Hand-over note: visit to a university robotics group

The group studies gecko-style dry adhesion. It needs a small, gecko-inspired robot that climbs a wall under its own drive, to show the adhesive at work and to lend to partner labs. Their first units should be in users' hands this term, so they'll accept plain looks and straight upward travel only. Somebody takes the robot off the wall by hand.

**What they asked for**
- Climbs a clean, smooth, vertical acrylic panel indoors, at up to 30 °C. It may leave no residue or grease on the panel.
- At least 30 mm/s, in runs of ten minutes.
- Stays on the wall when the power is cut.
- Grip must not fade from step to step within a run.
- If it meets a ledge and the power stays on, nothing may break or burn. It must be usable again afterwards without new parts.
- Not over 200 mm long and 160 mm wide in any position, so that it fits their test panel and carrying case.
- Not over 130 g without its cable.
- No payload, steering or on-board control.

**What it connects to**
Their bench supply gives 4.2 V DC, limited to 2 A, through a switch and a 2 m two-core cable. The connector is a two-pin plug of 2.54 mm pitch. Average input in a run may be 2.5 W at most. People will tug on that cable.

**Service**
Students must be able to renew the gripping surfaces at the bench, and reach the drive with hand tools.

**Numbers and money**
Ten robots a year. It's a middle-priced laboratory instrument: cost matters, but less than a robot that falls off in front of visitors.

**Our side**
Our small prototype and instrument workshop will build them. There's no budget for moulds at this number, and one fitter assembles each robot. Our deep drilling and reaming stops at ten tool diameters.

---

## What holds it on, and what pulls it off

I assume 103 g, or 1.0 N of weight. With one pad down on each side, each carries 0.5 N of shear. With the weight at most about 30 mm off the wall, a tail of 145 mm keeps the tipping pull to 1.0 × 30 / 145 = 0.2 N. Hanging on is easy: each pad is tested to 3 N of shear and 4 N of pull.

The hard part is stepping. Every step must tear old pads off and press new ones on, with nothing but the robot's own grip to press with.

| Layout | Result |
|---|---|
| Four legs, lift and swing motor each | Eight 17 g motors weigh 136 g, over the limit before any structure |
| Adhesive belt | Peels at its rear edge with little force, so little is left to press the front on |
| Two three-spoke wheel-legs, one motor | The pad behind is pulled off square, and that pull presses the next one on. Chosen |

Three spokes with ankles at 18 mm radius put neighbouring ankles 31.2 mm apart. The foot discs are 29 mm, which leaves 2.2 mm between them. Four spokes at that radius give 25.5 mm, and the discs would overlap.

## Grip that neither fades nor grows

The pads are 28 mm octagons with rounded corners, about 640 mm² each, in polyurethane rubber of Shore A 10. Suppose both rear pads hold 6 N. Moments about the new ankles, with the tail pushing on the wall 145.5 mm behind the axle, give:

- axle torque: 12 × 31.2 / (1 + 15.6/145.5) = 338 N mm
- tail force: 338 / 145.5 = 2.3 N
- press on each new pad: (12 − 2.3) / 2 = 4.8 N

Pads that hold 4 N press the next with 3.2 N by the same sum. So each rubber sheet gets an acceptance test: at least 4 N of pull and 3 N of shear after a 2.5 N press, and at most 6 N of pull after a 5 N press. Every accepted pad then presses its successor harder than the lower test does, and more softly than the upper one, though by just 0.2 N: if a measured press exceeds 5 N, that test's must rise. With band force and tilt I allow 0.36 N m for the drive.

## Feet that land flat and let go

Each foot swings freely on a 2 mm pin. A latex ring pulls it forward to a lean of 57°; flat landing needs 60°. The strongest pad lets go about 1.5° after the next one lands. The foot's rim meets the hub only 8° after landing, so this stop keeps a free foot from flipping over and takes no part in a step. The ankles run dry, to keep grease off the panel.

## From a toy-size motor to 0.36 N m

A 130-size motor (3.7 V, 13,000 rpm, 3.7 mN m stalled) suits the supply. An all-spur train of 12:42 pairs needs five stages and won't hold with the power off. I use a single-start worm on 36 teeth, then two 12:42 stages: 36 × 3.5² = 441:1.

At a friction of 0.1 I estimate 34 % efficiency. The motor gives 2.11 mN m/A, so the axle gets 2.11 × 441 × 0.34 = 0.316 N m/A.

| State | Axle |
|---|---|
| Rated, 0.8 mN m at the motor | 0.12 N m at 25.6 rpm |
| Stall with a warm winding: 1.52 A, less 0.15 A idle | 0.43 N m |
| Pulling off the strongest pads | needs 0.36 N m |
| Blocked cold, fresh grease | 0.85 N m |

Spur stages of 3:1 would make 324:1 and give 0.32 N m warm. That robot would stick to its own wall.

The worm's lead angle is 4.8°, under the 6° friction angle at that friction. The motor's drag helps it hold, and with fresh grease must hold alone: 0.32 mN m, where the weight asks 1.0 N × 18 mm / 441 = 0.04.

## Fitting the gears into 26 mm

Worm wheel and output gear both lie in the middle plane. The second-stage wheel is therefore split into twin gears, with 6 mm between them for the 4 mm middle gears. Their tips clear the axle's hub by 0.3 mm.

Blocked, the output teeth carry 0.85 / 0.0105 = 81 N. On a 4 mm face at module 0.5 and a form factor of 0.36, that's 112 MPa: too much for acetal (yield about 65), fine for aluminium 7075 (about 500). The brass pinion's teeth see about 165, of some 300 for half-hard C360. The twin gears see about 28 MPa, so they can be acetal.

The worm runs on a fixed, hardened 2.5 mm pin under its mesh, and a ball takes its thrust. The motor's nose ring, the pin's post and the gear shafts all sit in the left case half, so the parting joint can't shift the worm mesh.

## Axle and tail

The axle is 3 mm. A 6 N pad pull acts 42 mm outside the bush: 252 N mm / 2.65 mm³ = 95 MPa. Twist at 0.18 N m a side is about 1° on the longer side.

The tail takes the drive's reaction: 0.8 N at rated load, 2.5 N at the 0.36 N m that the strongest pads ask, 5.8 N blocked. Halving its length would about double all three. Birch plywood of 2.5 mm wins over aluminium sheet of the same mass, which would have under a fifth of its bending stiffness. A 2.5 mm glide under the tip lifts tape and screw heads off the wall.

## Made ten at a time

| Pieces | Material | Process and what it asks |
|---|---|---|
| Case halves | PA12 | Sintered; thrust faces milled, seats reamed in a jig from the open side, to stay within ten tool diameters |
| Hubs, feet | PA12 | Sintered; ankle bores reamed |
| Worm | Brass C360 | Turned, bores and thread in one holding |
| Three pinions | Brass C360 | Turned, hobbed from end to end |
| Worm wheel, twin gears | Acetal | Turned, broached, hobbed |
| Output gear | Aluminium 7075-T6 | Turned, drilled, tapped, hobbed |
| Worm post | Aluminium 7075-T6 | Turned, cross-drilled and reamed |
| Axle | 42CrMo4 | Ground rod; all flats and cross holes cut in one setting, which keeps the legs in phase |
| Ankle pins | 11SMnPb30 | Turned, knurled, blackened |
| Tail | Birch plywood | Laser cut, painted |
| Pads, backing, motor pads | Polyurethane rubber, foam tape, EPDM sponge | Rubber cast on glass; all laser cut |

Bought: motor, bushes, dowels, ball, screws, nuts, washers, latex rings, glide, fuse, leads, silicone, plug and tape.

## Leads, tugs and stalls

Two leads run down the tail into silicone, which bonds them to the plywood, so a tug on the plug stops there. The same lump holds a resettable fuse by its legs. It holds 0.75 A and trips at 1.3 A. It follows average heating, so it should pass the step pulses of under 0.1 s and trip on a stall, by estimate in 3 to 22 s. Switching off resets it.

## Assembly and service

1. Fit bush, shafts, post, worm and motor to the left half.
2. Slide in the meshed gear train with its axle, and close the case with three screws.
3. Add tail, hubs, feet and bands.
4. Solder and pot the leads and fuse, then wind the tape.
5. Stick the pads on last.

For a new motor, the right half slides outward along the axle with both wheel-legs in place, once its case and tail screws are out. Pads and backing peel off. The fuse can be unsoldered and lifted out with only the tape removed.

## Check against the brief

| Target | Verdict |
|---|---|
| 30 mm/s | Met by calculation: 25.6 rpm × 93.5 mm = 40 mm/s at rated load |
| Length 200 mm | Met: 182 mm at most, with a foot stretched forward |
| Width 160 mm | Met: 141 mm |
| Mass 130 g | Estimated at 103 g; to be weighed |
| Average input 2.5 W | 0.53 A × 4.2 V = 2.2 W at rated load, and by estimate 2.4 W with the step peaks; to be measured |
| Holds without power | To be tested, above all with fresh grease |
| Steady grip, ten-minute run | To be tested on each rubber batch |
| Survives a stall | Gear teeth met by calculation; fuse, winding heat and the screws in output gear and hubs to be tested |
| No residue or grease | Dry ankles; to be tested, as the gear case is open at the top |
| Cable tugs | To be tested; the pads are sure of only 2 × 3 − 1 = 5 N downward, so the plug must part below that |
| Bench service | Met: pads peel off, and hand tools open the case |
| Middle price | Not costed; needs workshop hours and part prices |
| First units this term | Not shown; needs a workshop plan |

Weak spots that stay open:
- The warm motor has only a fifth in hand over the strongest pads; if a warm test falls short, the ratio must rise.
- At the full 2.5 W the fuse is close to its hold current in a warm room; if it trips at 30 °C, the ratio must rise to cut the current, as a larger fuse might not trip on a warm stall.
- The output gear's set screw sees about 940 N when blocked (0.85 N m on half of a 1.8 mm flat), so it needs a slip test, and a cross pin if it slips.
- The open windows let dust into the gears. They need covers, which aren't in the model yet.
Bands and tail work upward only, as asked. Reverse just backs the robot off a snag.

design.py (build123d, millimetres) builds the pieces and their assembly, and ends with product, the parts list, where each made piece names the folder of its shop programs. Its other words: bodies: what moves as one, the first standing still; joins: how the copies of a body hold; joints: a tree, each at 0 in the pose drawn; flexible: thin and springy; stops: copies that meet at the end of a range; couples: gears, screws, belts and cables; rolls: how it runs on the floor; springs: their two ends; cables: drawn only; order: each copy with the way it comes from, and how far; show: about six seconds of the product at work; along: threaded on before the wire is fixed; wobbles: wheels off centre; in_place: wound, tied or threaded where it sits; yearly: how many are made in a year; spec: the ratings, loads, sizes and flows of such a product; drives: what moves each axis; tolerances: datums, sizes and fits that matter, by piece. Part 1 of 2:

FILE: design.py
"""Tri-leg gecko wall climber: a worm gearbox on a tail plate turns two wheel-legs with three adhesive feet each.

The climbing surface is z = 0. The axle lies along x and the robot climbs toward +y.
Sizes on the body are measured from the middle of the axle, with z square to the tail.
"""
import functools
import math

from build123d import *


UP = Align.CENTER, Align.CENTER, Align.MIN
DOWN = Align.CENTER, Align.CENTER, Align.MAX
SIDES = 1, -1  # right, left


def polar(radius, angle, centre=(0, 0)):
    return centre[0] + radius * math.cos(math.radians(angle)), centre[1] + radius * math.sin(math.radians(angle))


# ---- Gear train: worm 1:36 and two spur stages of 12:42, 441:1 in all; teeth and shafts are greased
MODULE = 0.5
PRESSURE_ANGLE = 20
BACKLASH = 0.05  # taken off each gear's teeth
WORM_WHEEL_TEETH = 36
PINION_TEETH, WHEEL_TEETH = 12, 42
RATIO = WORM_WHEEL_TEETH * (WHEEL_TEETH / PINION_TEETH) ** 2
SHIFT = 0.3  # profile shift, plus on the pinions and minus on their wheels
CENTRES = MODULE * (PINION_TEETH + WHEEL_TEETH) / 2  # both spur stages
FRONT_SHAFT_ANGLE = 130
FRONT_SHAFT = polar(CENTRES, FRONT_SHAFT_ANGLE)
REAR_SHAFT = polar(CENTRES, 180, FRONT_SHAFT)
SHAFT_D = 2
FRONT_SHAFT_L, REAR_SHAFT_L = 26, 20
RUNNING_PLAY = 0.03
RUNNING_BORE = SHAFT_D + RUNNING_PLAY  # pinions, and the worm on the motor shaft
MIDDLE_FACE = 4  # worm wheel and output gear, in the middle plane
END_FLOAT = 0.15  # each side of the gear clusters and of the axle's stack, between milled faces
SIDE_GAP = 1  # beside each twin gear: 0.7 is left at full float, and 0.3 with every size at its limit
TWIN_GAP, TWIN_FACE = MIDDLE_FACE + 2 * SIDE_GAP, 2.5  # the twin gears are one wide wheel, parted to let the middle gears in
TWIN_RECESS_D, TWIN_RECESS = 17, 0.5
TIMING_HOLE_D, TIMING_HOLE_R = 2, 6  # a pin of the press passes through both twin gears, and keeps their teeth in step
PINION_HALF = 6
SEAT_D, SPLINE_BORE, SPLINE_GRIP = 6.4, 5.5, 0.04  # a pinion's teeth, turned down, key the acetal wheel; the full teeth are its shoulder
TWIN_SHOULDER = TWIN_GAP / 2 + TWIN_RECESS
REAR_PINION_END = 0.1  # from the worm wheel's middle
LEAD_IN = 0.3

WORM_PITCH_D = 6
WORM_ANGLE = math.degrees(math.asin(MODULE / WORM_PITCH_D))  # under 5 degrees: with the motor's drag, it holds the robot with the power off
WORM_LEAD = math.pi * MODULE / math.cos(math.radians(WORM_ANGLE))
WORM_D = WORM_PITCH_D + 2 * MODULE
WORM_ROOT_D = WORM_PITCH_D - 2.5 * MODULE
WORM_BACKLASH = 0.02
WORM_GROOVE = WORM_LEAD / 2 + WORM_BACKLASH - 2.5 * MODULE * math.tan(math.radians(PRESSURE_ANGLE))  # width at the root
WORM_L, WORM_THREAD_L, WORM_BOSS_L, WORM_NECK_D = 16.5, 7, 4.5, 4.5
WORM_SCREW_D, WORM_SCREW_L, WORM_SCREW_AT = 2, 2.5, 2.2  # on the motor shaft; its key reaches it through the rear window
WORM_PIN_D, WORM_PIN_L, WORM_PIN_LEAD = 2.5, 10, 0.4  # ISO 8734; the worm runs on this fixed pin right under its mesh
WORM_BORE, WORM_BORE_L = WORM_PIN_D + RUNNING_PLAY, 7
BALL_D = WORM_PIN_D  # on the step of the worm's bore: it carries the thrust to the pin's end, at a point
BALL_AT = WORM_L - WORM_BORE_L + math.sqrt(BALL_D**2 - RUNNING_BORE**2) / 2
POST_Y, POST_D, POST_HALF = -16, 5, 2.5  # the post holds the pin, and stands crosswise in the left half like the gear shafts
POST_SEAT_D, POST_SEAT_L, POST_SHANK_D, POST_SHANK_L = 3, 8, 2.98, 7.5
WORM_PIN_SEAT_D, WORM_PIN_SEAT_L, POST_VENT_D = WORM_PIN_D - 0.02, 4, 2
WORM_PIN_Y = POST_Y - POST_D / 2 + WORM_PIN_SEAT_L  # its front end
WORM_Y = WORM_PIN_Y - WORM_PIN_L - BALL_D / 2 - BALL_AT  # its rear face
WORM_WHEEL_R = WORM_WHEEL_TEETH * WORM_LEAD / math.pi / 2

# ---- Motor: 130 size
MOTOR_D, MOTOR_FLATS = 20.1, 15.1
MOTOR_L, MOTOR_CAP_L = 25, 6.5
MOTOR_NOSE_D, MOTOR_NOSE_L = 6.1, 1.6
MOTOR_TAIL_D, MOTOR_TAIL_L = 10, 2.3
MOTOR_SHAFT_D, MOTOR_SHAFT_OUT, MOTOR_SHAFT_L = 2, 9.5, 38.3
MOTOR_CRIMP_W, MOTOR_CRIMP_L = 2.6, 6
TAG_Z, TAG_W, TAG_L, TAG_T, TAG_BACK, TAG_HOLE_D = 5, 1.8, 4, 0.3, 21.5, 0.8
MOTOR_Y = -41.5  # front face
MOTOR_Z = REAR_SHAFT[1] - WORM_WHEEL_R - WORM_PITCH_D / 2

# ---- Case
CASE_HALF = 13
WALL = 1.5
CASE_TOP, CASE_BASE = 22.5, -14.5
CASE_FRONT, CASE_REAR = 13.5, -37.5
TOP_FRONT, FRONT_TOP = 2.5, 7.5  # ends of the slanted front
RAMP_X, RAMP_Y, RAMP_Z = -6, -24, 14  # the left rear corner slopes down
FRONT_WINDOW = (-6.5, 10.5), (-16.5, 5)  # x, y
REAR_WINDOW = (-1.5, 6.5), (-34.5, -16.5)
SLOT = (-11.5, -10.5), (-20, 1.5)
CASE_EDGE_R, BOSS_END_R = 0.6, 1
COLLAR_PLAY, MOTOR_END_PLAY = 0.3, 0.3  # nose seat and worm pin alone set the motor's axis
COLLAR_WALL, COLLAR_END = 1.5, -52
NOSE_SEAT_D, NOSE_RING_D = MOTOR_NOSE_D + 0.1, 11  # a whole ring on the left half
MOTOR_PAD_L, MOTOR_PAD_W, MOTOR_PAD_T, MOTOR_PAD_SQUEEZE, MOTOR_PAD_Y = 7, 10, 1, 0.3, -47  # the halves grip the can's flats through two pads
MOTOR_PAD_X = MOTOR_FLATS / 2 - MOTOR_PAD_SQUEEZE
RIB_HALF, RIB_FLAT, RIB_END = 5, 3, -44.5
WEB_X, WEB_HALF = -6.5, 2  # under the screw boss over the motor
ARM_T, ARM_W, ARM_ROOT, ARM_END = 2, 14, -46.5, -69.5
HOOK_BITE, HOOK_LAND = 2, 1
SCREW_BOSS_D, LOW_BOSS_D, COUNTERBORE_BOSS_D = 6.6, 5.8, 8.2
FRONT_SCREW, REAR_SCREW, LOW_SCREW = (6.3, 18.6), (-45.5, 13.6), (-16, -10.3)
FRONT_BOSS_END, REAR_BOSS_END = -11, -7.5
FRONT_COLLAR_D, FRONT_COLLAR_X = 7.6, 8  # the front boss swells under its screw's head
SCREW_SEAT = 5.5  # rear and low screw
COUNTERBORE_D = 6.2
CASE_SCREW_D = 2.9
FRONT_SCREW_L, CASE_SCREW_L = 22, 13
CLEARANCE_D, PILOT_D = 3.2, 2.3
SHAFT_BOSS_D = 5.5
SHAFT_BOSS_X = PINION_HALF + END_FLOAT
OUTER_BOSS_D, OUTER_BOSS_END, FRONT_SHAFT_END = 6.5, 14.5, 15  # the front shaft's end shows in a ring on the right wall
SHAFT_SEAT_D = SHAFT_D + 0.02
SHAFT_SEATS = (FRONT_SHAFT, FRONT_SHAFT_END - FRONT_SHAFT_L), (REAR_SHAFT, -REAR_SHAFT_L / 2)  # each with its floor in the left half
REAR_SHAFT_SEAT = REAR_SHAFT_L / 2 + 0.6
POST = POST_Y, MOTOR_Z
AXLE_BOSS_D = 8
EAR_X, EAR_Y, EAR_R, EAR_T, EAR_FRONT = 17.5, -28, 4.3, 2, -20
TAIL_HOLE_D, TAIL_SCREW_L, WASHER_T = 3.2, 10, 0.5
TAIL_HEAD_D, TAIL_HEAD_T = 6, 1  # low, to stay off the wall while the tail bends

# ---- Axle
AXLE_D, AXLE_L = 3, 117
FLAT_DEPTH, FLAT_L = 0.3, 5  # under the output gear's set screw
FLAT_R = AXLE_D / 2 - FLAT_DEPTH
END_FLAT_R = AXLE_D / 2 - 0.5  # under each wheel hub
BUSH_OD, BUSH_L, BUSH_FLANGE_D, BUSH_FLANGE_T = 4.5, 3, 7.5, 0.75  # ISO 3547 plain bush
BUSH_BORE, BUSH_SEAT_D = AXLE_D + 0.05, BUSH_OD - 0.03
SPOT_FACE_D, SPOT_FACE = 8, 0.3  # under the bush's flange
BUSH_X = CASE_HALF - WALL + SPOT_FACE
BUSH_END = BUSH_X + BUSH_L - BUSH_FLANGE_T
THRUST_X = BUSH_X - BUSH_FLANGE_T - END_FLOAT
SLEEVE_D, SLEEVE_BORE = 4.7, AXLE_D + RUNNING_PLAY  # the output gear's hub reaches from bush to bush
GEAR_COLLAR_D, GEAR_COLLAR_X = 10, TWIN_GAP / 2 + TWIN_FACE + SIDE_GAP
GEAR_HOLES, GEAR_HOLE_D, GEAR_HOLE_R = 6, 4, 6  # lighten it
GEAR_SCREW_X = (GEAR_COLLAR_X + THRUST_X) / 2
GEAR_SCREW_D, GEAR_SCREW_L = 3, 4  # set with thread lock; its key reaches it through the window

# ---- Wheel-legs
WHEEL_X = 56
SPOKES = 3
ANKLE_R = 18
HUB_T, TIP_R, VALLEY_R = 5.5, 4, 11.5
HUB_PLAY = 0.2  # on the round of its D bore
SHOULDER_X = WHEEL_X - HUB_T / 2 + LEAD_IN - HUB_PLAY / 2  # the hub stops here, within the catch of its screw's point
HUB_SCREW_D, HUB_SCREW_L, HUB_SCREW_SEAT = 1.6, 10, 5  # draws the hub onto the axle's flat, and passes right through as a cross pin
HUB_SCREW_HOLE_D, HUB_COUNTERBORE_D = 1.7, 3.4
ANKLE_SPAN = 2 * ANKLE_R * math.sin(math.pi / SPOKES)
ANKLE_D = 2
PIN_PLAY, PIN_GRIP, PIN_SEAT_L = 0.05, 0.06, 4
PIN_HEAD_D, PIN_HEAD_T = 4.2, 1.4
FOOT_D, FOOT_T, FOOT_BACK = 29, 3, 4.5
LEG_EDGE_R = 0.5
CHEEK_L, CHEEK_T, CHEEK_OVER, CHEEK_R = 21.5, 5, 6, 6.5
POCKET_L, POCKET_W, POCKET_TOP = 17, 3, -2  # hollows each cheek from the sole
CHEEK_PLAY, CHEEK_BLEND = 0.3, 0.8
CHEEK_GAP = HUB_T + 2 * CHEEK_PLAY
FOOT_HALF = CHEEK_GAP / 2 + CHEEK_T
ANKLE_PIN_L = 2 * FOOT_HALF - 0.5
BACKING_T, PAD_T = 2, 1.5
PAD_AF, PAD_CORNER_R, PAD_TWIST = 28, 6, 10
SOLE = FOOT_BACK + FOOT_T + BACKING_T + PAD_T
PEG_D, PEG_HOLE_D = 1, 1.03  # bonded in the inner cheek; the return band slips over its free end
FOOT_PEG_R, FOOT_PEG_L = 7.4, 10
STUD = 22.5, 1.2  # the band's hook on the hub: along and outside the line from an ankle to the next
STUD_D, STUD_HEAD_D, STUD_HEAD_T, STUD_POCKET_D = 1.6, 2.6, 0.8, 5.2
BAND_T, GROOVE_W, GROOVE_R, NOTCH_R = 0.7, 1.5, 1.7, 0.9
FLAT_LEAN = 180 / SPOKES  # two neighbouring pads lie in one plane
REST_LEAN = FLAT_LEAN - math.degrees(math.atan2(STUD[1], STUD[0]))
RELEASE_LEAN = FLAT_LEAN + 1.5  # the foam has given so far when the strongest pad lets go; with uneven soles and play, 1.8 degrees later
STOP_LEAN = FLAT_LEAN + 8  # the foot's rim meets the hub's edge, within 2 degrees as sintered: it can't flip over, and no step reaches this stop
VALLEY = VALLEY_R - ANKLE_R * math.cos(math.pi / SPOKES)
EDGE_R = ((ANKLE_SPAN / 2) ** 2 + VALLEY**2 - TIP_R**2) / (2 * (TIP_R - VALLEY))  # of the hub's hollow edges

# ---- Tail, tape and plug
TAIL_T, TAIL_HALF, TAIL_TIP_R = 2.5, 21.5, 3
TAIL_SHOULDER, TAIL_END = -26, -146
TAIL_FRONT = 10  # under the case
GLIDE_D, GLIDE_T = 5, 2.5  # under the tip: it slides on the wall and keeps tape and screw heads off it
TAPE_FRONT, TAPE_W, TAPE_T = -87, 19, 0.3
TAPE_END = 1  # its free end stands off the left edge
TAPE_HUMP = 1.8, 2.4, 4, 4.6, 4.3, 2.4  # height over the tail, front to rear
HUMP_SHOULDER = 0.7, 0.8  # shares of its width and height
LEAD_D = 1
LEAD_X = (-5.8, -4.6), (-7.4, -6.2)  # where the plus and the minus lead enter and leave the tape
LEAD_SLANT = 0.4, -1, 0
FUSE_AT, FUSE_D, FUSE_T, FUSE_EDGE_R = (2.5, -98.5), 6.9, 3, 1.2  # a resettable PTC disc, flat under the tape
FUSE_PITCH, FUSE_LEG_D = 5.1, 0.5
FUSE_LEG_L, FUSE_JOINT = 7, 6.2  # from the disc's middle to where the legs are cut, and to where a lead is soldered under each
FUSE_LIFT, WELL_D = 0.5, 9  # air under and round the disc, so that it warms and swells freely
LEG_NOTCH_W, LEG_NOTCH_MOUTH = FUSE_LEG_D + 0.2, 1.6  # over each leg, so that the fuse lifts out and a new one drops in
JOINT_WELL_L, JOINT_WELL_W = 2, 7  # leaves the joints bare, so that the fuse is changed with only the tape off
PLUG_AT, PLUG_ANGLE = (4.5, -116), -33
PLUG_L, PLUG_W, PLUG_T, PLUG_NECK_L, PLUG_NECK_W = 11, 5.8, 3, 4, 3.6
PLUG_PITCH, PLUG_PIN, PLUG_PIN_OUT, PLUG_PIN_IN = 2.54, 0.64, 6, 4  # 2.54 mm pin header
PLUG_SLOT = 0.6
PLUG_KEY_L, PLUG_KEY_W = 4, 0.8  # polarising rib

SPOKE_ANGLE = 87
STANCE_LEAN = SPOKE_ANGLE - 360 / SPOKES + 90
LEANS = REST_LEAN, STANCE_LEAN, REST_LEAN
AXLE_Z = SOLE + ANKLE_R * math.cos(math.radians(STANCE_LEAN))
HEEL = TAIL_END + TAIL_TIP_R - GLIDE_D / 2, CASE_BASE - TAIL_T - GLIDE_T
PITCH = math.degrees(math.asin(AXLE_Z / math.hypot(*HEEL)) - math.atan(HEEL[1] / HEEL[0]))


# ---------------------------------------------------------------- gears
def gear_tip_r(teeth, shift=0, helix=0):
    return MODULE * (teeth / 2 / math.cos(math.radians(helix)) + 1 + shift)


def half_tooth(r, teeth, shift=0, helix=0):
    """Half the angle that an involute tooth spans at radius r."""
    slant = math.cos(math.radians(helix))
    alpha = math.atan(math.tan(math.radians(PRESSURE_ANGLE)) / slant)
    pitch_r = MODULE * teeth / 2 / slant
    at = math.acos(min(pitch_r * math.cos(alpha) / r, 1))
    thick = (math.pi / 2 + 2 * shift * math.tan(math.radians(PRESSURE_ANGLE))) / teeth - BACKLASH / 2 / pitch_r
    return math.degrees(thick + math.tan(alpha) - alpha - math.tan(at) + at)


def gear_outline(teeth, shift=0, helix=0):
    """Involute teeth; the first stands on +x."""
    slant = math.cos(math.radians(helix))
    base_r = MODULE * teeth / 2 / math.hypot(slant, math.tan(math.radians(PRESSURE_ANGLE)))
    tip_r = gear_tip_r(teeth, shift, helix)
    root_r = tip_r - 2.25 * MODULE
    start_r = max(base_r, root_r)
    half = functools.partial(half_tooth, teeth=teeth, shift=shift, helix=helix)
    radii = start_r, (start_r + tip_r) / 2, tip_r
    edges = []
    for k in range(teeth):
        a = 360 * k / teeth
        for side in (-1, 1):
            edges.append(Edge.make_three_point_arc(*(polar(r, a + side * half(r)) for r in radii)))
            if start_r > root_r:
                edges.append(Edge.make_line(polar(root_r, a + side * half(start_r)), polar(start_r, a + side * half(start_r))))
        edges.append(Edge.make_three_point_arc(*(polar(tip_r, a + side * half(tip_r)) for side in (-1, 0, 1))))
        edges.append(Edge.make_three_point_arc(*(polar(root_r, a + b) for b in (half(start_r), 180 / teeth, 360 / teeth - half(start_r)))))
    face = Face(Wire(edges))
    return face if face.normal_at().Z > 0 else -face


def spline_corners():
    """The broach: a groove for each tooth of a pinion's seat, tight on its flanks and tip; the first lies on +x."""
    inner, outer = SPLINE_BORE / 2, (SEAT_D - SPLINE_GRIP) / 2
    flank = [(r, half_tooth(r, PINION_TEETH, SHIFT) - math.degrees(SPLINE_GRIP / 2 / r)) for r in (inner, (inner + outer) / 2, outer)]
    return [polar(r, 360 * k / PINION_TEETH + side * half) for k in range(PINION_TEETH) for side in (-1, 1) for r, half in flank[::-side]]


def spline_bore():
    with BuildSketch() as bore:
        Polygon(*spline_corners(), align=None)
        Circle(SPLINE_BORE / 2)
    return bore.sketch


def hexagon(across_flats, z=0):
    with BuildSketch(Plane.XY.offset(z)) as outline:
        RegularPolygon(across_flats / 2, 6, major_radius=False)
    return outline.sketch


def sleeve(bore, *outside):
    """Revolves a profile of (radius, z), from its low end up, round a bore with a lead-in at each end."""
    r, low, high = bore / 2, outside[0][1], outside[-1][1]
    with BuildPart() as part:
        with BuildSketch(Plane.XZ):
            Polygon((r, low + LEAD_IN), (r + LEAD_IN, low), *outside, (r + LEAD_IN, high), (r, high - LEAD_IN), align=None)
        revolve(axis=Axis.Z)
    return part.part


def make_worm():
    flank = math.tan(math.radians(PRESSURE_ANGLE))
    root, over, start = WORM_ROOT_D / 2, WORM_D / 2 + 0.1, WORM_L - WORM_THREAD_L - WORM_LEAD
    gape = WORM_GROOVE / 2 + (over - root) * flank
    with BuildSketch(Plane.XZ) as section:
        Polygon((root, start - WORM_GROOVE / 2), (over, start - gape), (over, start + gape), (root, start + WORM_GROOVE / 2), align=None)
    with BuildLine() as turn:
        Helix(WORM_LEAD, WORM_LEAD, WORM_PITCH_D / 2, center=(0, 0, start))
    groove = sweep(section.sketch, turn.line, is_frenet=True)
    with BuildPart() as worm:
        with Locations((0, 0, WORM_L)):
            Cylinder(WORM_D / 2, WORM_THREAD_L, rotation=(0, 0, 90), align=DOWN)
        for k in range(math.ceil(WORM_THREAD_L / WORM_LEAD) + 2):
            add(Pos(0, 0, k * WORM_LEAD) * groove, mode=Mode.SUBTRACT)
        Cylinder(WORM_NECK_D / 2, WORM_L - WORM_THREAD_L, align=UP)
        Cylinder(WORM_D / 2, WORM_BOSS_L, align=UP)
        Cylinder(RUNNING_BORE / 2, WORM_L, align=UP, mode=Mode.SUBTRACT)
        Cone(RUNNING_BORE / 2 + LEAD_IN, RUNNING_BORE / 2, LEAD_IN, align=UP, mode=Mode.SUBTRACT)
        with Locations((0, 0, WORM_L)):
            Cylinder(WORM_BORE / 2, WORM_BORE_L, align=DOWN, mode=Mode.SUBTRACT)
            Cone(WORM_BORE / 2, WORM_BORE / 2 + LEAD_IN, LEAD_IN, align=DOWN, mode=Mode.SUBTRACT)
        with Locations(Plane((0, 0, WORM_SCREW_AT), z_dir=(1, 0, 0))):
            Cylinder(WORM_SCREW_D / 2, WORM_D, align=UP, mode=Mode.SUBTRACT)  # M2
    return worm.part


def make_worm_post():
    """The shank points to -z. The worm pin is pressed in from -x, up to the step at its vent."""
    head, shank, end = POST_D / 2, POST_SHANK_D / 2, -POST_HALF - POST_SHANK_L
    with BuildPart() as post:
        with BuildSketch(Plane.XZ):
            Polygon((0, end), (shank - LEAD_IN, end), (shank, end + LEAD_IN), (shank, -POST_HALF), (head, -POST_HALF), (head, POST_HALF), (0, POST_HALF), align=None)
        revolve(axis=Axis.Z)
        with Locations(Plane((-head, 0, 0), z_dir=(1, 0, 0))):
            Cylinder(POST_VENT_D / 2, POST_D, align=UP, mode=Mode.SUBTRACT)
            Cylinder(WORM_PIN_SEAT_D / 2, WORM_PIN_SEAT_L, align=UP, mode=Mode.SUBTRACT)
            Cone(WORM_PIN_SEAT_D / 2 + LEAD_IN, WORM_PIN_SEAT_D / 2, LEAD_IN, align=UP, mode=Mode.SUBTRACT)
    return post.part


def make_worm_wheel():
    twist = math.degrees(MIDDLE_FACE * math.tan(math.radians(WORM_ANGLE)) / WORM_WHEEL_R)
    teeth = Pos(0, 0, -MIDDLE_FACE / 2) * Rot(0, 0, -twist / 2) * gear_outline(WORM_WHEEL_TEETH, helix=WORM_ANGLE)
    with BuildPart() as wheel:
        add(Solid.extrude_linear_with_rotation(teeth, (0, 0, 0), (0, 0, MIDDLE_FACE), twist))
        extrude(spline_bore(), MIDDLE_FACE, both=True, mode=Mode.SUBTRACT)
    return wheel.part


def make_pinion():
    """It meshes with the output gear in its middle, and has a seat and a shoulder for a twin gear at each end."""
    seat, tip = SEAT_D / 2, gear_tip_r(PINION_TEETH, SHIFT)
    end = (tip + LEAD_IN, TWIN_SHOULDER), (seat, TWIN_SHOULDER), (seat, PINION_HALF - LEAD_IN), (seat - LEAD_IN, PINION_HALF)
    with BuildPart() as pinion:
        extrude(gear_outline(PINION_TEETH, SHIFT), PINION_HALF, both=True)
        add(sleeve(RUNNING_BORE, *((r, -z) for r, z in reversed(end)), *end), mode=Mode.INTERSECT)
    return pinion.part


def make_rear_pinion():
    """One is pressed into each side of the worm wheel, up to its shoulder, and drives a twin gear. The wheel's middle is z = 0."""
    seat, tip, shoulder = SEAT_D / 2, gear_tip_r(PINION_TEETH, SHIFT), MIDDLE_FACE / 2
    with BuildPart() as pinion:
        extrude(gear_outline(PINION_TEETH, SHIFT), PINION_HALF)
        add(sleeve(RUNNING_BORE, (seat - LEAD_IN, REAR_PINION_END), (seat, REAR_PINION_END + LEAD_IN), (seat, shoulder), (tip + LEAD_IN, shoulder),
                   (tip + LEAD_IN, PINION_HALF - 2 * LEAD_IN), (tip - LEAD_IN, PINION_HALF)), mode=Mode.INTERSECT)
    return pinion.part


def make_twin_gear():
    with BuildPart() as gear:
        extrude(gear_outline(WHEEL_TEETH, -SHIFT), TWIN_FACE)
        Cylinder(TWIN_RECESS_D / 2, TWIN_RECESS, align=UP, mode=Mode.SUBTRACT)
        extrude(spline_bore(), TWIN_FACE, mode=Mode.SUBTRACT)
        with Locations((TIMING_HOLE_R, 0)):
            Hole(TIMING_HOLE_D / 2)
    return gear.part


def make_output_gear():
    """One piece with its hub, whose ends hold the axle between the bushes."""
    neck, collar = SLEEVE_D / 2, GEAR_COLLAR_D / 2
    with BuildPart() as gear:
        extrude(gear_outline(WHEEL_TEETH, -SHIFT), MIDDLE_FACE / 2, both=True)
        Hole(SLEEVE_BORE / 2)
        with PolarLocations(GEAR_HOLE_R, GEAR_HOLES):
            Hole(GEAR_HOLE_D / 2)
        add(sleeve(SLEEVE_BORE, (neck, -THRUST_X), (neck, GEAR_COLLAR_X), (collar, GEAR_COLLAR_X),
                   (collar, THRUST_X - LEAD_IN), (collar - LEAD_IN, THRUST_X)))
        with Locations(Plane((0, 0, GEAR_SCREW_X), z_dir=(-1, 0, 0))):
            Cylinder(GEAR_SCREW_D / 2, GEAR_COLLAR_D, align=UP, mode=Mode.SUBTRACT)  # M3
    return gear.part


def make_axle():
    """All flats lie one way, which keeps the wheel-legs in phase."""
    beyond = Align.MAX, Align.CENTER, Align.CENTER
    with BuildPart() as axle:
        Cylinder(AXLE_D / 2, AXLE_L)
        chamfer(axle.edges().filter_by(GeomType.CIRCLE), LEAD_IN)
        with Locations((-FLAT_R, 0, GEAR_SCREW_X)):
            Box(AXLE_D, AXLE_D, FLAT_L, align=beyond, mode=Mode.SUBTRACT)
        with Locations([(-END_FLAT_R, 0, side * AXLE_L / 2) for side in SIDES]):
            Box(AXLE_D, AXLE_D, AXLE_L - 2 * SHOULDER_X, align=beyond, mode=Mode.SUBTRACT)
        with Locations([(0, 0, side * WHEEL_X) for side in SIDES]):
            Cylinder(HUB_SCREW_D / 2, 2 * AXLE_D, rotation=(0, 90, 0), mode=Mode.SUBTRACT)  # M1.6
    return axle.part


# ---------------------------------------------------------------- case
def motor_outline(plane, grow=0):
    with BuildSketch(plane) as outline:
        Circle(MOTOR_D / 2 + grow)
        Rectangle(MOTOR_FLATS + 2 * grow, 2 * MOTOR_D, mode=Mode.INTERSECT)
    return outline.sketch


def motor_plane(y):
    """Across the motor's axis, facing forward."""
    return Plane((0, y, MOTOR_Z), x_dir=(1, 0, 0), z_dir=(0, 1, 0))


def rod(centre, d, x0, x1):
    """A cylinder across the case."""
    return Solid.make_cylinder(d / 2, x1 - x0, Plane((x0, *centre), z_dir=(1, 0, 0)))


def mouth(centre, d, x, way):
    """The lead-in of a crosswise bore that begins at x and runs that way."""
    return Solid.make_cone(d / 2 + LEAD_IN, d / 2, LEAD_IN, Plane((x, *centre), z_dir=(way, 0, 0)))


def screw_boss(centre, x0, x1):
    """Its free left end is rounded."""
    boss = rod(centre, SCREW_BOSS_D, x0, x1)
    return boss.fillet(BOSS_END_R, boss.faces().sort_by(Axis.X)[0].edges())


def block(x, y, z):
    return Solid.make_box(x[1] - x[0], y[1] - y[0], z[1] - z[0], Plane((x[0], y[0], z[0])))


def case_side(x, inset, ramp):
    rear = [(RAMP_Y, CASE_TOP), (CASE_REAR, RAMP_Z)] if ramp else [(CASE_REAR, CASE_TOP)]
    with BuildSketch(Plane.YZ.offset(x)) as side:
        Polygon((CASE_REAR, CASE_BASE), (CASE_FRONT, CASE_BASE), (CASE_FRONT, FRONT_TOP), (TOP_FRONT, CASE_TOP), *rear, align=None)
        if inset:
            offset(amount=-inset, kind=Kind.INTERSECTION)
    return side.sketch


def motor_arm():
    """It hooks behind the motor's end cap."""
    inner, hook_x, hook_y = CASE_HALF - ARM_T, MOTOR_FLATS / 2 - HOOK_BITE, MOTOR_Y - MOTOR_L - MOTOR_END_PLAY
    with BuildPart() as arm:
        with BuildSketch(Plane.XY.offset(MOTOR_Z)):
            Polygon((CASE_HALF, CASE_REAR), (MOTOR_FLATS / 2, CASE_REAR), (MOTOR_FLATS / 2, ARM_ROOT), (inner, ARM_ROOT), (inner, hook_y), (hook_x, hook_y),
                    (hook_x, hook_y - HOOK_LAND), (inner + ARM_T / 4, ARM_END), (CASE_HALF, ARM_END), align=None)
        extrude(amount=ARM_W / 2, both=True)
        fillet(arm.faces().sort_by(Axis.X)[-1].edges().sort_by(Axis.Y)[:-1], CASE_EDGE_R)
    return arm.part


@functools.cache
def case_shell():
    """Both halves as one, before the holes that differ between them."""
    inner = CASE_HALF - WALL
    with BuildPart() as case:
        extrude(case_side(-CASE_HALF, 0, True), CASE_HALF + RAMP_X)
        extrude(case_side(RAMP_X, 0, False), CASE_HALF - RAMP_X)
        fillet([e for e in case.edges() if abs(abs(e.center().X) - CASE_HALF) < 1e-6 and e.center().Z > FRONT_TOP and e.center().Y > CASE_REAR + 1], CASE_EDGE_R)
        extrude(motor_outline(motor_plane(COLLAR_END), COLLAR_PLAY + COLLAR_WALL), CASE_REAR - COLLAR_END)
        fillet(case.faces().sort_by(Axis.Y)[0].edges(), CASE_EDGE_R)

        # Rib from the roof down to the screw boss over the motor
        with BuildSketch(Plane.YZ):
            Polygon((CASE_REAR, MOTOR_Z), (CASE_REAR, CASE_TOP), (CASE_REAR - RIB_FLAT, CASE_TOP), (RIB_END, REAR_SCREW[1]), (RIB_END, MOTOR_Z), align=None)
        extrude(amount=RIB_HALF, both=True)
        add(screw_boss(REAR_SCREW, REAR_BOSS_END, SCREW_SEAT))
        add(block((WEB_X, SCREW_SEAT), (REAR_SCREW[0] - WEB_HALF, REAR_SCREW[0] + WEB_HALF), (MOTOR_Z, REAR_SCREW[1])))

        add(motor_arm())

        # Mounting ears
        with BuildSketch(Plane.XY.offset(CASE_BASE)):
            with BuildLine():
                for y, way in (EAR_FRONT, -1), (CASE_REAR, 1):
                    reach = math.hypot(EAR_X - CASE_HALF, EAR_Y - y)
                    angle = math.degrees(math.atan2(y - EAR_Y, CASE_HALF - EAR_X) + way * math.acos(EAR_R / reach))
                    Polyline((0, y), (CASE_HALF, y), polar(EAR_R, angle, (EAR_X, EAR_Y)), (EAR_X, EAR_Y))
                Line((0, EAR_FRONT), (0, CASE_REAR))
            make_face()
            with Locations((EAR_X, EAR_Y)):
                Circle(EAR_R)
            mirror(about=Plane.YZ)
        extrude(amount=EAR_T)

        # Gear room, motor seat and windows
        extrude(case_side(-inner, WALL, True), inner + RAMP_X + WALL, mode=Mode.SUBTRACT)
        extrude(case_side(RAMP_X + WALL, WALL, False), inner - RAMP_X - WALL, mode=Mode.SUBTRACT)
        extrude(motor_outline(motor_plane(MOTOR_Y), COLLAR_PLAY), -MOTOR_L, mode=Mode.SUBTRACT)
        extrude(motor_outline(motor_plane(MOTOR_Y + WALL), COLLAR_PLAY), CASE_REAR - MOTOR_Y + 1, mode=Mode.SUBTRACT)
        with Locations((0, MOTOR_PAD_Y, MOTOR_Z)):
            Box(2 * (MOTOR_PAD_X + MOTOR_PAD_T), MOTOR_PAD_L + 2 * COLLAR_PLAY, MOTOR_PAD_W + 2 * COLLAR_PLAY, mode=Mode.SUBTRACT)
        for x, y in FRONT_WINDOW, REAR_WINDOW, SLOT:
            add(block(x, y, (FRONT_SCREW[1] - WALL, CASE_TOP)), mode=Mode.SUBTRACT)

        # Bosses for screws, gear shafts and bushes
        add([screw_boss(FRONT_SCREW, FRONT_BOSS_END, FRONT_COLLAR_X), rod(FRONT_SCREW, FRONT_COLLAR_D, FRONT_COLLAR_X, CASE_HALF)])
        add(rod(LOW_SCREW, LOW_BOSS_D, -inner, inner))
        add(rod(LOW_SCREW, COUNTERBORE_BOSS_D, SCREW_SEAT - WALL, inner))
        for centre in FRONT_SHAFT, REAR_SHAFT:
            add([rod(centre, SHAFT_BOSS_D, SHAFT_BOSS_X, inner), rod(centre, SHAFT_BOSS_D, -inner, -SHAFT_BOSS_X)])
        add([rod((0, 0), AXLE_BOSS_D, CASE_HALF, BUSH_END), rod((0, 0), AXLE_BOSS_D, -BUSH_END, -CASE_HALF)])
        add([rod((0, 0), BUSH_SEAT_D, -BUSH_END, BUSH_END), rod((0, 0), SPOT_FACE_D, -BUSH_X, BUSH_X)], mode=Mode.SUBTRACT)
        add([mouth((0, 0), BUSH_SEAT_D, side * BUSH_X, side) for side in SIDES], mode=Mode.SUBTRACT)
        with Locations((EAR_X, EAR_Y, CASE_BASE), (-EAR_X, EAR_Y, CASE_BASE)):
            Cylinder(TAIL_HOLE_D / 2, EAR_T, align=UP, mode=Mode.SUBTRACT)
    return case.part


def make_right_case():
    with BuildPart() as half:
        add(case_shell())
        split(bisect_by=Plane.YZ, keep=Keep.TOP)
        with Locations(motor_plane(MOTOR_Y)):
            Cylinder(NOSE_RING_D / 2 + COLLAR_PLAY, WALL, align=UP, mode=Mode.SUBTRACT)
        add(rod(FRONT_SHAFT, OUTER_BOSS_D, CASE_HALF, OUTER_BOSS_END))
        fillet(half.edges().filter_by(GeomType.CIRCLE).filter_by_position(Axis.X, OUTER_BOSS_END - LEAD_IN, OUTER_BOSS_END + LEAD_IN), CASE_EDGE_R)
        for centre in FRONT_SCREW, REAR_SCREW, LOW_SCREW:
            add(rod(centre, CLEARANCE_D, 0, CASE_HALF if centre == FRONT_SCREW else SCREW_SEAT), mode=Mode.SUBTRACT)
        add(rod(LOW_SCREW, COUNTERBORE_D, SCREW_SEAT, CASE_HALF), mode=Mode.SUBTRACT)
        # The two gear shafts also dowel the halves to each other.
        add(rod(FRONT_SHAFT, SHAFT_SEAT_D, 0, OUTER_BOSS_END), mode=Mode.SUBTRACT)
        add(rod(REAR_SHAFT, SHAFT_SEAT_D, 0, REAR_SHAFT_SEAT), mode=Mode.SUBTRACT)
        add([mouth(centre, SHAFT_SEAT_D, SHAFT_BOSS_X, 1) for centre in (FRONT_SHAFT, REAR_SHAFT)], mode=Mode.SUBTRACT)
    return half.part


def make_left_case():
    with BuildPart() as half:
        add(case_shell())
        split(bisect_by=Plane.YZ, keep=Keep.BOTTOM)

        # The nose ring reaches across the parting, so that both ends of the worm's axis are set in the half that holds the gear shafts.
        with Locations(motor_plane(MOTOR_Y)):
            Cylinder(NOSE_RING_D / 2, WALL, align=UP)
            Cylinder(NOSE_SEAT_D / 2, WALL, align=UP, mode=Mode.SUBTRACT)
            Cone(NOSE_SEAT_D / 2 + LEAD_IN, NOSE_SEAT_D / 2, LEAD_IN, align=UP, mode=Mode.SUBTRACT)

        # Boss for the worm post, on a web from the low screw's boss
        add(rod(POST, SHAFT_BOSS_D, WALL - CASE_HALF, -POST_HALF))
        add(block((WALL - CASE_HALF, -POST_HALF), (POST_Y - SHAFT_BOSS_D / 2, POST_Y + SHAFT_BOSS_D / 2), (LOW_SCREW[1], MOTOR_Z)))
        add([rod(POST, POST_SEAT_D, -POST_HALF - POST_SEAT_L, 0), mouth(POST, POST_SEAT_D, -POST_HALF, -1)], mode=Mode.SUBTRACT)

        for centre in FRONT_SCREW, REAR_SCREW, LOW_SCREW:
            add([rod(centre, PILOT_D, -CASE_HALF, 0), mouth(centre, PILOT_D, 0, -1)], mode=Mode.SUBTRACT)
        for centre, floor in SHAFT_SEATS:
            add([rod(centre, SHAFT_SEAT_D, floor, 0), mouth(centre, SHAFT_SEAT_D, -SHAFT_BOSS_X, -1)], mode=Mode.SUBTRACT)
    return half.part


def make_motor_pad():
    with BuildPart() as pad:
        with BuildSketch():
            RectangleRounded(MOTOR_PAD_L, MOTOR_PAD_W, MOTOR_PAD_T)
        extrude(amount=MOTOR_PAD_T)
    return pad.part


# ---------------------------------------------------------------- wheel-legs
def on_edge(along, out, spoke=0):
    """A point of the hub, measured along and outside the line from an ankle to the one that leads it."""
    angle = -spoke * 360 / SPOKES
    return polar(out, angle - FLAT_LEAN, polar(along, angle - FLAT_LEAN - 90, polar(ANKLE_R, angle)))


def foot_peg(lean, spoke=0):
    """Where the peg of a foot lies on the hub, at that lean."""
    angle = -spoke * 360 / SPOKES
    return polar(FOOT_PEG_R, angle - lean - 90, polar(ANKLE_R, angle))


def make_wheel_hub():
    """The first spoke lies on +x, and the axle's flat looks the other way."""
    blend = math.degrees(math.asin(ANKLE_SPAN / 2 / (EDGE_R + TIP_R)))
    along, out = polar(TIP_R, 90 - blend)
    with BuildPart() as hub:
        with BuildSketch():
            with BuildLine():
                for k in range(SPOKES):
                    ThreePointArc(on_edge(along, out, k), on_edge(ANKLE_SPAN / 2, VALLEY, k), on_edge(ANKLE_SPAN - along, out, k))
                    ThreePointArc(on_edge(ANKLE_SPAN - along, out, k - 1), polar(ANKLE_R + TIP_R, -k * 360 / SPOKES), on_edge(along, out, k))
            make_face()
        extrude(amount=HUB_T / 2, both=True)
        fillet(hub.edges().group_by(Axis.Z)[0] + hub.edges().group_by(Axis.Z)[-1], LEG_EDGE_R)
        with PolarLocations(ANKLE_R, SPOKES):
            Hole(ANKLE_D / 2)
        for face in hub.faces().sort_by(Axis.Z)[0], hub.faces().sort_by(Axis.Z)[-1]:
            chamfer([edge for wire in face.inner_wires() for edge in wire.edges()], LEAD_IN)

        with BuildSketch():  # the foot's peg swings into this notch
            for k in range(SPOKES):
                SlotArc(Edge.make_three_point_arc(*(foot_peg(lean, k) for lean in (STOP_LEAN, STOP_LEAN / 2, 0))), 2 * NOTCH_R)
        extrude(amount=HUB_T / 2, both=True, mode=Mode.SUBTRACT)

        with BuildSketch():  # the return band lies in a groove along each edge
            for k in range(SPOKES):
                with BuildSketch(mode=Mode.PRIVATE) as groove:
                    Polygon(foot_peg(STOP_LEAN, k), on_edge(*STUD, k), on_edge(STUD[0], 2 * TIP_R, k), on_edge(FOOT_PEG_R - 1.5, TIP_R + 1, k), align=None)
                    offset(amount=GROOVE_R)
                add(groove.sketch)
        extrude(amount=GROOVE_W / 2, both=True, mode=Mode.SUBTRACT)

        # Each band is hooked over a headed stud, in a pocket that is open to the left face and to the edge
        with Locations([(*on_edge(*STUD, k), GROOVE_W / 2) for k in range(SPOKES)]):
            Cylinder(STUD_POCKET_D / 2, HUB_T, align=DOWN, mode=Mode.SUBTRACT)
            Cylinder(STUD_D / 2, (HUB_T + GROOVE_W) / 2, align=DOWN)
        with Locations([(*on_edge(*STUD, k), -HUB_T / 2) for k in range(SPOKES)]):
            Cylinder(STUD_HEAD_D / 2, STUD_HEAD_T, align=UP)

        # D bore; the floor of its lead-in meets the axle's shoulder
        bore = (AXLE_D + HUB_PLAY) / 2
        with BuildSketch():
            Circle(bore)
            with Locations((-END_FLAT_R, 0)):
                Rectangle(AXLE_D, AXLE_D, align=(Align.MAX, Align.CENTER), mode=Mode.SUBTRACT)
        extrude(amount=HUB_T / 2, both=True, mode=Mode.SUBTRACT)
        with Locations([Plane((0, 0, side * HUB_T / 2), z_dir=(0, 0, -side)) for side in SIDES]):
            Cone(bore + LEAD_IN / 2, bore - LEAD_IN / 2, LEAD_IN, align=UP, mode=Mode.SUBTRACT)
        with Locations(Plane((-HUB_SCREW_SEAT, 0, 0), z_dir=(-1, 0, 0))):
            Cylinder(HUB_COUNTERBORE_D / 2, VALLEY_R, align=UP, mode=Mode.SUBTRACT)
            Cylinder(HUB_SCREW_HOLE_D / 2, HUB_SCREW_L + 1, align=DOWN, mode=Mode.SUBTRACT)
    return hub.part


def make_foot():
    """The ankle is the x axis, and +x is the outer side. Two peg holes let one foot serve left and right."""
    with BuildPart() as foot:
        for x in -FOOT_HALF, CHEEK_GAP / 2:
            with BuildSketch(Plane.YZ.offset(x)) as cheek:
                with Locations((0, -FOOT_BACK)):
                    Rectangle(CHEEK_L, FOOT_BACK + CHEEK_OVER, align=(Align.CENTER, Align.MIN))
                fillet(cheek.vertices().group_by(Axis.Y)[-1], CHEEK_R)
            extrude(amount=CHEEK_T)
        outer = foot.faces().sort_by(Axis.X)
        fillet([e for face in (outer[0], outer[-1]) for e in face.edges().sort_by(Axis.Z)[1:]], LEG_EDGE_R)
        with Locations((0, 0, -FOOT_BACK)):
            Cylinder(FOOT_D / 2, FOOT_T, align=DOWN)
        fillet([e for e in foot.edges().filter_by(GeomType.CIRCLE) if e.radius > CHEEK_L / 2 and e.center().Z > -FOOT_BACK - FOOT_T / 2], LEG_EDGE_R)

        with BuildSketch(Plane.XZ):  # each cheek blends into the disc
            with Locations((FOOT_HALF, -FOOT_BACK)):
                Rectangle(CHEEK_BLEND, CHEEK_BLEND, align=Align.MIN)
                with Locations((CHEEK_BLEND, CHEEK_BLEND)):
                    Circle(CHEEK_BLEND, mode=Mode.SUBTRACT)
            mirror(about=Plane.YZ)
        extrude(amount=CHEEK_L / 2 - LEG_EDGE_R, both=True)
        with BuildSketch(Plane.XY.offset(POCKET_TOP)):
            with Locations([(side * (CHEEK_GAP + CHEEK_T) / 2, 0) for side in SIDES]):
                SlotOverall(POCKET_L, POCKET_W, rotation=90)
        extrude(amount=-SOLE, mode=Mode.SUBTRACT)

        add([rod((0, 0), ANKLE_D, -FOOT_HALF, FOOT_HALF), mouth((0, 0), ANKLE_D, FOOT_HALF, -1), mouth((0, 0), ANKLE_D, -CHEEK_GAP / 2, -1)], mode=Mode.SUBTRACT)
        for y in -FOOT_PEG_R, FOOT_PEG_R:
            add(rod((y, 0), PEG_HOLE_D, -FOOT_HALF, 0), mode=Mode.SUBTRACT)
    return foot.part


def pad_outline():
    with BuildSketch() as outline:
        RegularPolygon(PAD_AF / 2, 8, major_radius=False, rotation=22.5)
        fillet(outline.vertices(), PAD_CORNER_R)
    return outline.sketch


def make_pad_backing():
    with BuildPart() as backing:
        extrude(pad_outline(), BACKING_T)
    return backing.part


def make_adhesive_pad():
    with BuildPart() as pad:
        extrude(pad_outline(), PAD_T)
    return pad.part


def make_ankle_pin():
    """Knurled where it is tight in the outer cheek, free in the spoke."""
    with BuildPart() as pin:
        Cylinder(PIN_HEAD_D / 2, PIN_HEAD_T, align=UP)
        chamfer(pin.edges().sort_by(Axis.Z)[-1], LEAD_IN)
        with BuildSketch(Plane.XZ):
            tight, free = (ANKLE_D + PIN_GRIP) / 2, (ANKLE_D - PIN_PLAY) / 2
            Polygon((0, 0), (0, -ANKLE_PIN_L), (free - LEAD_IN, -ANKLE_PIN_L), (free, LEAD_IN - ANKLE_PIN_L), (free, -PIN_SEAT_L - LEAD_IN), (tight, -PIN_SEAT_L), (tight, 0), align=None)
        revolve(axis=Axis.Z)
    return pin.part


def make_return_band():
    """As it lies at rest, from the hub's stud to the foot's peg."""
    span = math.hypot(*STUD) - FOOT_PEG_R
    leave = math.degrees(math.acos((STUD_D - PEG_D) / 2 / span))
    with BuildPart() as band:
        with BuildSketch():
            with BuildLine():
                stud, peg = ([polar(d / 2, angle, (x, 0)) for angle in (leave, end, -leave)] for d, x, end in ((STUD_D, 0, 180), (PEG_D, span, 0)))
                ThreePointArc(*stud)
                Line(stud[2], peg[2])
                ThreePointArc(*peg)
                Line(peg[0], stud[0])
            inside = make_face()
            offset(amount=BAND_T)
            add(inside, mode=Mode.SUBTRACT)
        extrude(amount=BAND_T / 2, both=True)
    return band.part


# ---------------------------------------------------------------- tail
TAIL_TIP = 0, TAIL_END + TAIL_TIP_R
TAIL_TAPER = math.degrees(math.atan2(TAIL_HALF, TAIL_SHOULDER - TAIL_TIP[1]) - math.asin(TAIL_TIP_R / math.hypot(TAIL_HALF, TAIL_SHOULDER - TAIL_TIP[1])))


def tail_half_width(y):
    return TAIL_HALF - (TAIL_SHOULDER - y) * math.tan(math.radians(TAIL_TAPER))


def make_tail():
    with BuildPart() as tail:
        with BuildSketch() as plan:
            with BuildLine():
                right, left = polar(TAIL_TIP_R, -TAIL_TAPER, TAIL_TIP), polar(TAIL_TIP_R, 180 + TAIL_TAPER, TAIL_TIP)
                Polyline(right, (TAIL_HALF, TAIL_SHOULDER), (TAIL_HALF, TAIL_FRONT), (-TAIL_HALF, TAIL_FRONT), (-TAIL_HALF, TAIL_SHOULDER), left)
                ThreePointArc(left, (0, TAIL_END), right)
            make_face()
            fillet(plan.vertices().group_by(Axis.Y)[-1], TAIL_TIP_R)
            with Locations((EAR_X, EAR_Y), (-EAR_X, EAR_Y)):
                Circle(TAIL_HOLE_D / 2, mode=Mode.SUBTRACT)
        extrude(amount=TAIL_T)
    return tail.part


def make_tail_glide():
    with BuildPart() as glide:
        Cylinder(GLIDE_D / 2, GLIDE_T, align=DOWN)
    return glide.part

def tape_section(y, hump, grow):
    half, top = tail_half_width(y) + grow, TAIL_T + grow
    shoulder = HUMP_SHOULDER[0] * half, top + HUMP_SHOULDER[1] * hump
    with BuildSketch(Plane.XZ.offset(-y)) as section:
        with BuildLine():
            Polyline((-half, top), (-half, -grow), (half, -grow), (half, top))
            Spline((half, top), shoulder, (0, top + hump), (-shoulder[0], shoulder[1]), (-half, top))
        make_face()
    return section.sketch


def tape_sections(grow):
    return [tape_section(TAPE_FRONT - TAPE_W * k / (len(TAPE_HUMP) - 1), hump, grow) for k, hump in enumerate(TAPE_HUMP)]


def make_tape():
    with BuildPart() as tape:
        loft(tape_sections(TAPE_T))
        with BuildSketch(Plane.XY.offset(TAIL_T - TAPE_T)):
            edge = [(-tail_half_width(y), y) for y in (TAPE_FRONT, TAPE_FRONT - TAPE_W)]
            Polygon(*((x - TAPE_T - TAPE_END, y) for x, y in edge), *((x - TAPE_T / 2, y) for x, y in reversed(edge)), align=None)
        extrude(amount=-TAPE_T)
        loft(tape_sections(0), mode=Mode.SUBTRACT)
    return tape.part


def make_fuse():
    """Radial leads; they point to -x."""
    with BuildPart() as fuse:
        Cylinder(FUSE_D / 2, FUSE_T)
        fillet(fuse.edges().filter_by(GeomType.CIRCLE), FUSE_EDGE_R)
        add([rod((side * FUSE_PITCH / 2, 0), FUSE_LEG_D, -FUSE_LEG_L, 0) for side in SIDES])
    return fuse.part


FUSE = Vector(*FUSE_AT, TAIL_T + FUSE_LIFT + FUSE_T / 2)


def potted_runs():
    """Each lead's way through the potting, toward the plug, as (point, direction) on the tail: plus to the fuse, plus from the fuse, and minus."""
    low, back = TAIL_T + LEAD_D / 2 + 0.15, (0, -1, 0)
    front, rear = TAPE_FRONT + LEAD_IN, TAPE_FRONT - TAPE_W - LEAD_IN
    legs = [(FUSE + Vector(-FUSE_JOINT, side * FUSE_PITCH / 2, -FUSE_LEG_D), back) for side in SIDES]
    plus, minus = ([((enter, front, low), LEAD_SLANT), ((leave, rear, low), back)] for enter, leave in LEAD_X)
    return [plus[0], legs[0]], [legs[1], plus[1]], minus


def make_potting():
    """The lump under the tape: it bonds the leads to the tail, so that no pull on the plug reaches the motor, and holds the fuse by its legs, in the wall between two open wells."""
    with BuildPart() as potting:
        loft(tape_sections(0))
        split(bisect_by=Plane.XY.offset(TAIL_T))
        with Locations(FUSE):
            Hole(WELL_D / 2)
        with BuildSketch(Plane(FUSE, (0, 1, 0), (1, 0, 0))):
            with Locations([(side * FUSE_PITCH / 2, 0) for side in SIDES]):
                Polygon((-LEG_NOTCH_W / 2, 0), (LEG_NOTCH_W / 2, 0), (LEG_NOTCH_MOUTH / 2, FUSE_T), (-LEG_NOTCH_MOUTH / 2, FUSE_T), align=None)
        extrude(amount=-FUSE_JOINT, mode=Mode.SUBTRACT)
        with Locations(FUSE - Vector(FUSE_JOINT, 0, FUSE_LEG_D + LEAD_D * 0.7)):
            Box(JOINT_WELL_L, JOINT_WELL_W, FUSE_D, align=UP, mode=Mode.SUBTRACT)
        add(Pos(FUSE) * make_fuse(), mode=Mode.SUBTRACT)
        for (start, way), (end, last) in potted_runs():
            with BuildLine(mode=Mode.PRIVATE) as run:
                Spline(start, end, tangents=(way, last))
            with BuildSketch(Plane(start, z_dir=way)):
                Circle(LEAD_D / 2)
            sweep(path=run.line, mode=Mode.SUBTRACT)
    return potting.part


def make_plug_housing():
    with BuildPart() as plug:
        with BuildSketch():
            neck = PLUG_NECK_L - PLUG_L
            Polygon((0, -PLUG_W / 2), (0, PLUG_W / 2), (neck, PLUG_W / 2), (-PLUG_L, PLUG_NECK_W / 2), (-PLUG_L, -PLUG_NECK_W / 2), (neck, -PLUG_W / 2), align=None)
        extrude(amount=PLUG_T / 2, both=True)
        fillet(plug.edges(), 0.6)
        with Locations((-PLUG_KEY_W, PLUG_PITCH / 2, PLUG_T / 2)):
            Box(PLUG_KEY_L, PLUG_KEY_W, PLUG_KEY_W, align=(Align.MAX, Align.CENTER, Align.CENTER))
        with Locations((0, PLUG_PITCH / 2), (0, -PLUG_PITCH / 2)):
            Box(2 * PLUG_PIN_IN, PLUG_SLOT, PLUG_SLOT, mode=Mode.SUBTRACT)
    return plug.part


def make_plug_pin():
    with BuildPart() as pin:
        with Locations((-PLUG_PIN_IN, 0, 0)):
            Box(PLUG_PIN_IN + PLUG_PIN_OUT, PLUG_PIN, PLUG_PIN, align=(Align.MIN, Align.CENTER, Align.CENTER))
        chamfer(pin.faces().sort_by(Axis.X)[-1].edges(), 0.15)
    return pin.part


# ---------------------------------------------------------------- motor and standard parts
def crimp_notches():
    z = MOTOR_CAP_L - MOTOR_L + 1
    return [block((-MOTOR_CRIMP_W / 2, MOTOR_CRIMP_W / 2), sorted((side * (MOTOR_D / 2 - 1.2), side * MOTOR_D)), (z - MOTOR_CRIMP_L, z)) for side in (-1, 1)]


def make_motor_can():
    with BuildPart() as can:
        extrude(motor_outline(Plane.XY), MOTOR_CAP_L - MOTOR_L)
        fillet(can.faces().sort_by(Axis.Z)[-1].edges(), 0.9)
        Cylinder(MOTOR_NOSE_D / 2, MOTOR_NOSE_L, align=UP)
        Hole(MOTOR_SHAFT_D / 2 + 0.02)
        add(crimp_notches(), mode=Mode.SUBTRACT)
    return can.part


def make_motor_end_cap():
    with BuildPart() as cap:
        extrude(motor_outline(Plane.XY.offset(-MOTOR_L)), MOTOR_CAP_L)
        with Locations((0, 0, -MOTOR_L)):
            Cylinder(MOTOR_TAIL_D / 2, MOTOR_TAIL_L, align=DOWN)
        fillet(cap.edges().sort_by(Axis.Z)[0], 0.6)
        fillet([e for e in cap.edges().filter_by(GeomType.CIRCLE) if abs(e.center().Z + MOTOR_L) < 1e-6 and e.radius > MOTOR_TAIL_D / 2 + 1], 0.8)
        Hole(MOTOR_SHAFT_D / 2 + 0.02)
        add(crimp_notches(), mode=Mode.SUBTRACT)
    return cap.part


def make_motor_shaft():
    with BuildPart() as shaft:
        with Locations((0, 0, MOTOR_SHAFT_OUT)):
            Cylinder(MOTOR_SHAFT_D / 2, MOTOR_SHAFT_L, align=DOWN)
        chamfer(shaft.edges().filter_by(GeomType.CIRCLE), 0.2)
    return shaft.part


def make_motor_terminal():
    with BuildPart() as tag:
        with BuildSketch():
            Rectangle(TAG_L - TAG_W / 2, TAG_W, align=(Align.MAX, Align.CENTER))
            with Locations((TAG_W / 2 - TAG_L, 0)):
                Circle(TAG_W / 2)
                Circle(TAG_HOLE_D / 2, mode=Mode.SUBTRACT)
        extrude(amount=TAG_T / 2, both=True)
    return tag.part


def make_axle_bush():
    with BuildPart() as bush:
        Cylinder(BUSH_OD / 2, BUSH_L - BUSH_FLANGE_T, align=DOWN)
        chamfer(bush.edges().sort_by(Axis.Z)[0], LEAD_IN)
        Cylinder(BUSH_FLANGE_D / 2, BUSH_FLANGE_T, align=UP)
        Hole(BUSH_BORE / 2)
    return bush.part


def make_dowel(d, length):
    """ISO 2338"""
    with BuildPart() as dowel:
        Cylinder(d / 2, length, align=UP)
        chamfer(dowel.edges().filter_by(GeomType.CIRCLE), d / 10)
    return dowel.part


def make_worm_pin():
    """ISO 8734; the end with the lead chamfer lies on z = 0."""
    r = WORM_PIN_D / 2
    with BuildPart() as pin:
        with BuildSketch(Plane.XZ):
            Polygon((0, 0), (r - WORM_PIN_LEAD * math.tan(math.radians(15)), 0), (r, WORM_PIN_LEAD), (r, WORM_PIN_L), (0, WORM_PIN_L), align=None)
        revolve(axis=Axis.Z)
        fillet(pin.faces().sort_by(Axis.Z)[-1].edges(), 0.2)
    return pin.part


def make_thrust_ball():
    with BuildPart() as ball:
        Sphere(BALL_D / 2)
    return ball.part


def make_tapping_screw(length):
    """Pan head, cross recess"""
    r = CASE_SCREW_D / 2
    with BuildPart() as screw:
        with BuildSketch(Plane.XZ):
            with BuildLine():
                Polyline((2.75, 1.3), (2.75, 0), (r, 0), (r, 2.3 - length), (0.3, -length), (0, -length), (0, 2.4), (1.2, 2.4))
                RadiusArc((1.2, 2.4), (2.75, 1.3), 1.7)
            make_face()
        revolve(axis=Axis.Z)
        with Locations((0, 0, 2.4)):
            for turn in 0, 90:
                Box(3, 0.6, 1.4, rotation=(0, 0, turn), align=DOWN, mode=Mode.SUBTRACT)
    return screw.part


def make_tail_screw():
    """M3, ultra-low head"""
    with BuildPart() as screw:
        Cylinder(TAIL_HEAD_D / 2, TAIL_HEAD_T, align=UP)
        Cylinder(1.5, TAIL_SCREW_L, align=DOWN)
        chamfer([screw.faces().sort_by(Axis.Z)[k].edge() for k in (0, -1)], 0.35)
        extrude(hexagon(1.5, TAIL_HEAD_T), -1.5, mode=Mode.SUBTRACT)
    return screw.part


def make_set_screw(d, length, key):
    """ISO 4026"""
    with BuildPart() as screw:
        Cylinder(d / 2, length, align=DOWN)
        chamfer(screw.edges().sort_by(Axis.Z)[0], 0.12 * d)
        extrude(hexagon(key), -0.4 * length, mode=Mode.SUBTRACT)
    return screw.part


def make_hub_screw():
    """ISO 4762 M1.6"""
    with BuildPart() as screw:
        Cylinder(1.5, HUB_SCREW_D, align=UP)
        Cylinder(HUB_SCREW_D / 2, HUB_SCREW_L, align=DOWN)
        chamfer([screw.edges().sort_by(Axis.Z)[k] for k in (0, -1)], 0.15)
        extrude(hexagon(1.5, HUB_SCREW_D), -0.9, mode=Mode.SUBTRACT)
    return screw.part


def make_tail_washer():
    """ISO 7089 M3"""
    with BuildPart() as washer:
        Cylinder(3.5, WASHER_T, align=UP)
        Hole(1.6)
    return washer.part


def make_tail_nut():
    """ISO 10511 M3, with a nylon insert"""
    with BuildPart() as nut:
        extrude(hexagon(5.5), 2.4)
        with BuildSketch(Plane.XZ):
            Polygon((1.5, 0), (2.7, 0), (3.3, 0.45), (3.3, 1.95), (2.7, 2.4), (1.5, 2.4), align=None)
        revolve(axis=Axis.Z, mode=Mode.INTERSECT)
        with BuildSketch(Plane.XZ):
            Polygon((1.5, 2.4), (2.6, 2.4), (2.6, 3.6), (2.2, 4), (1.5, 4), align=None)
        revolve(axis=Axis.Z)
    return nut.part


# ---------------------------------------------------------------- places
BODY = Location((0, 0, AXLE_Z), (PITCH, 0, 0))
TAIL = BODY * Pos(0, 0, CASE_BASE - TAIL_T)
MOTOR = BODY * motor_plane(MOTOR_Y).location
PLUG = BODY * Location((*PLUG_AT, CASE_BASE + PLUG_T / 2), (0, 0, PLUG_ANGLE))
TAGS = [MOTOR * Pos(-MOTOR_FLATS / 2, y, -TAG_BACK) for y in (-TAG_Z, TAG_Z)]
FLIP = Rot(180, 0, 0)


def across(x, centre=(0, 0), turn=0):
    """On a crosswise axis of the body, with the piece's z pointing to the right."""
    return BODY * Pos(x, *centre) * Plane.YZ.location * Rot(0, 0, turn)


def meshed(turn, teeth, way, other_teeth):
    """The turn of a gear that lies that way from one at this turn, tooth in gap."""
    return way + 180 - (180 - (way - turn) * teeth) / other_teeth


WHEEL_TURN = SPOKE_ANGLE - PITCH
FRONT_TURN = meshed(WHEEL_TURN, WHEEL_TEETH, FRONT_SHAFT_ANGLE, PINION_TEETH) % 60 + 240
REAR_TURN = meshed(FRONT_TURN, WHEEL_TEETH, 180, PINION_TEETH)
LOWEST_TOOTH_Y = REAR_SHAFT[0] + (REAR_TURN - 270) / 360 * WORM_WHEEL_TEETH * WORM_LEAD
WORM_TURN = 270 - 360 * (LOWEST_TOOTH_Y - WORM_Y - (WORM_L - WORM_THREAD_L)) / WORM_LEAD
WORM = BODY * motor_plane(WORM_Y).location * Rot(0, 0, WORM_TURN % 360)
WORM_SCREW = WORM * Location((MOTOR_SHAFT_D / 2 + WORM_SCREW_L, 0, WORM_SCREW_AT), (0, 90, 0))
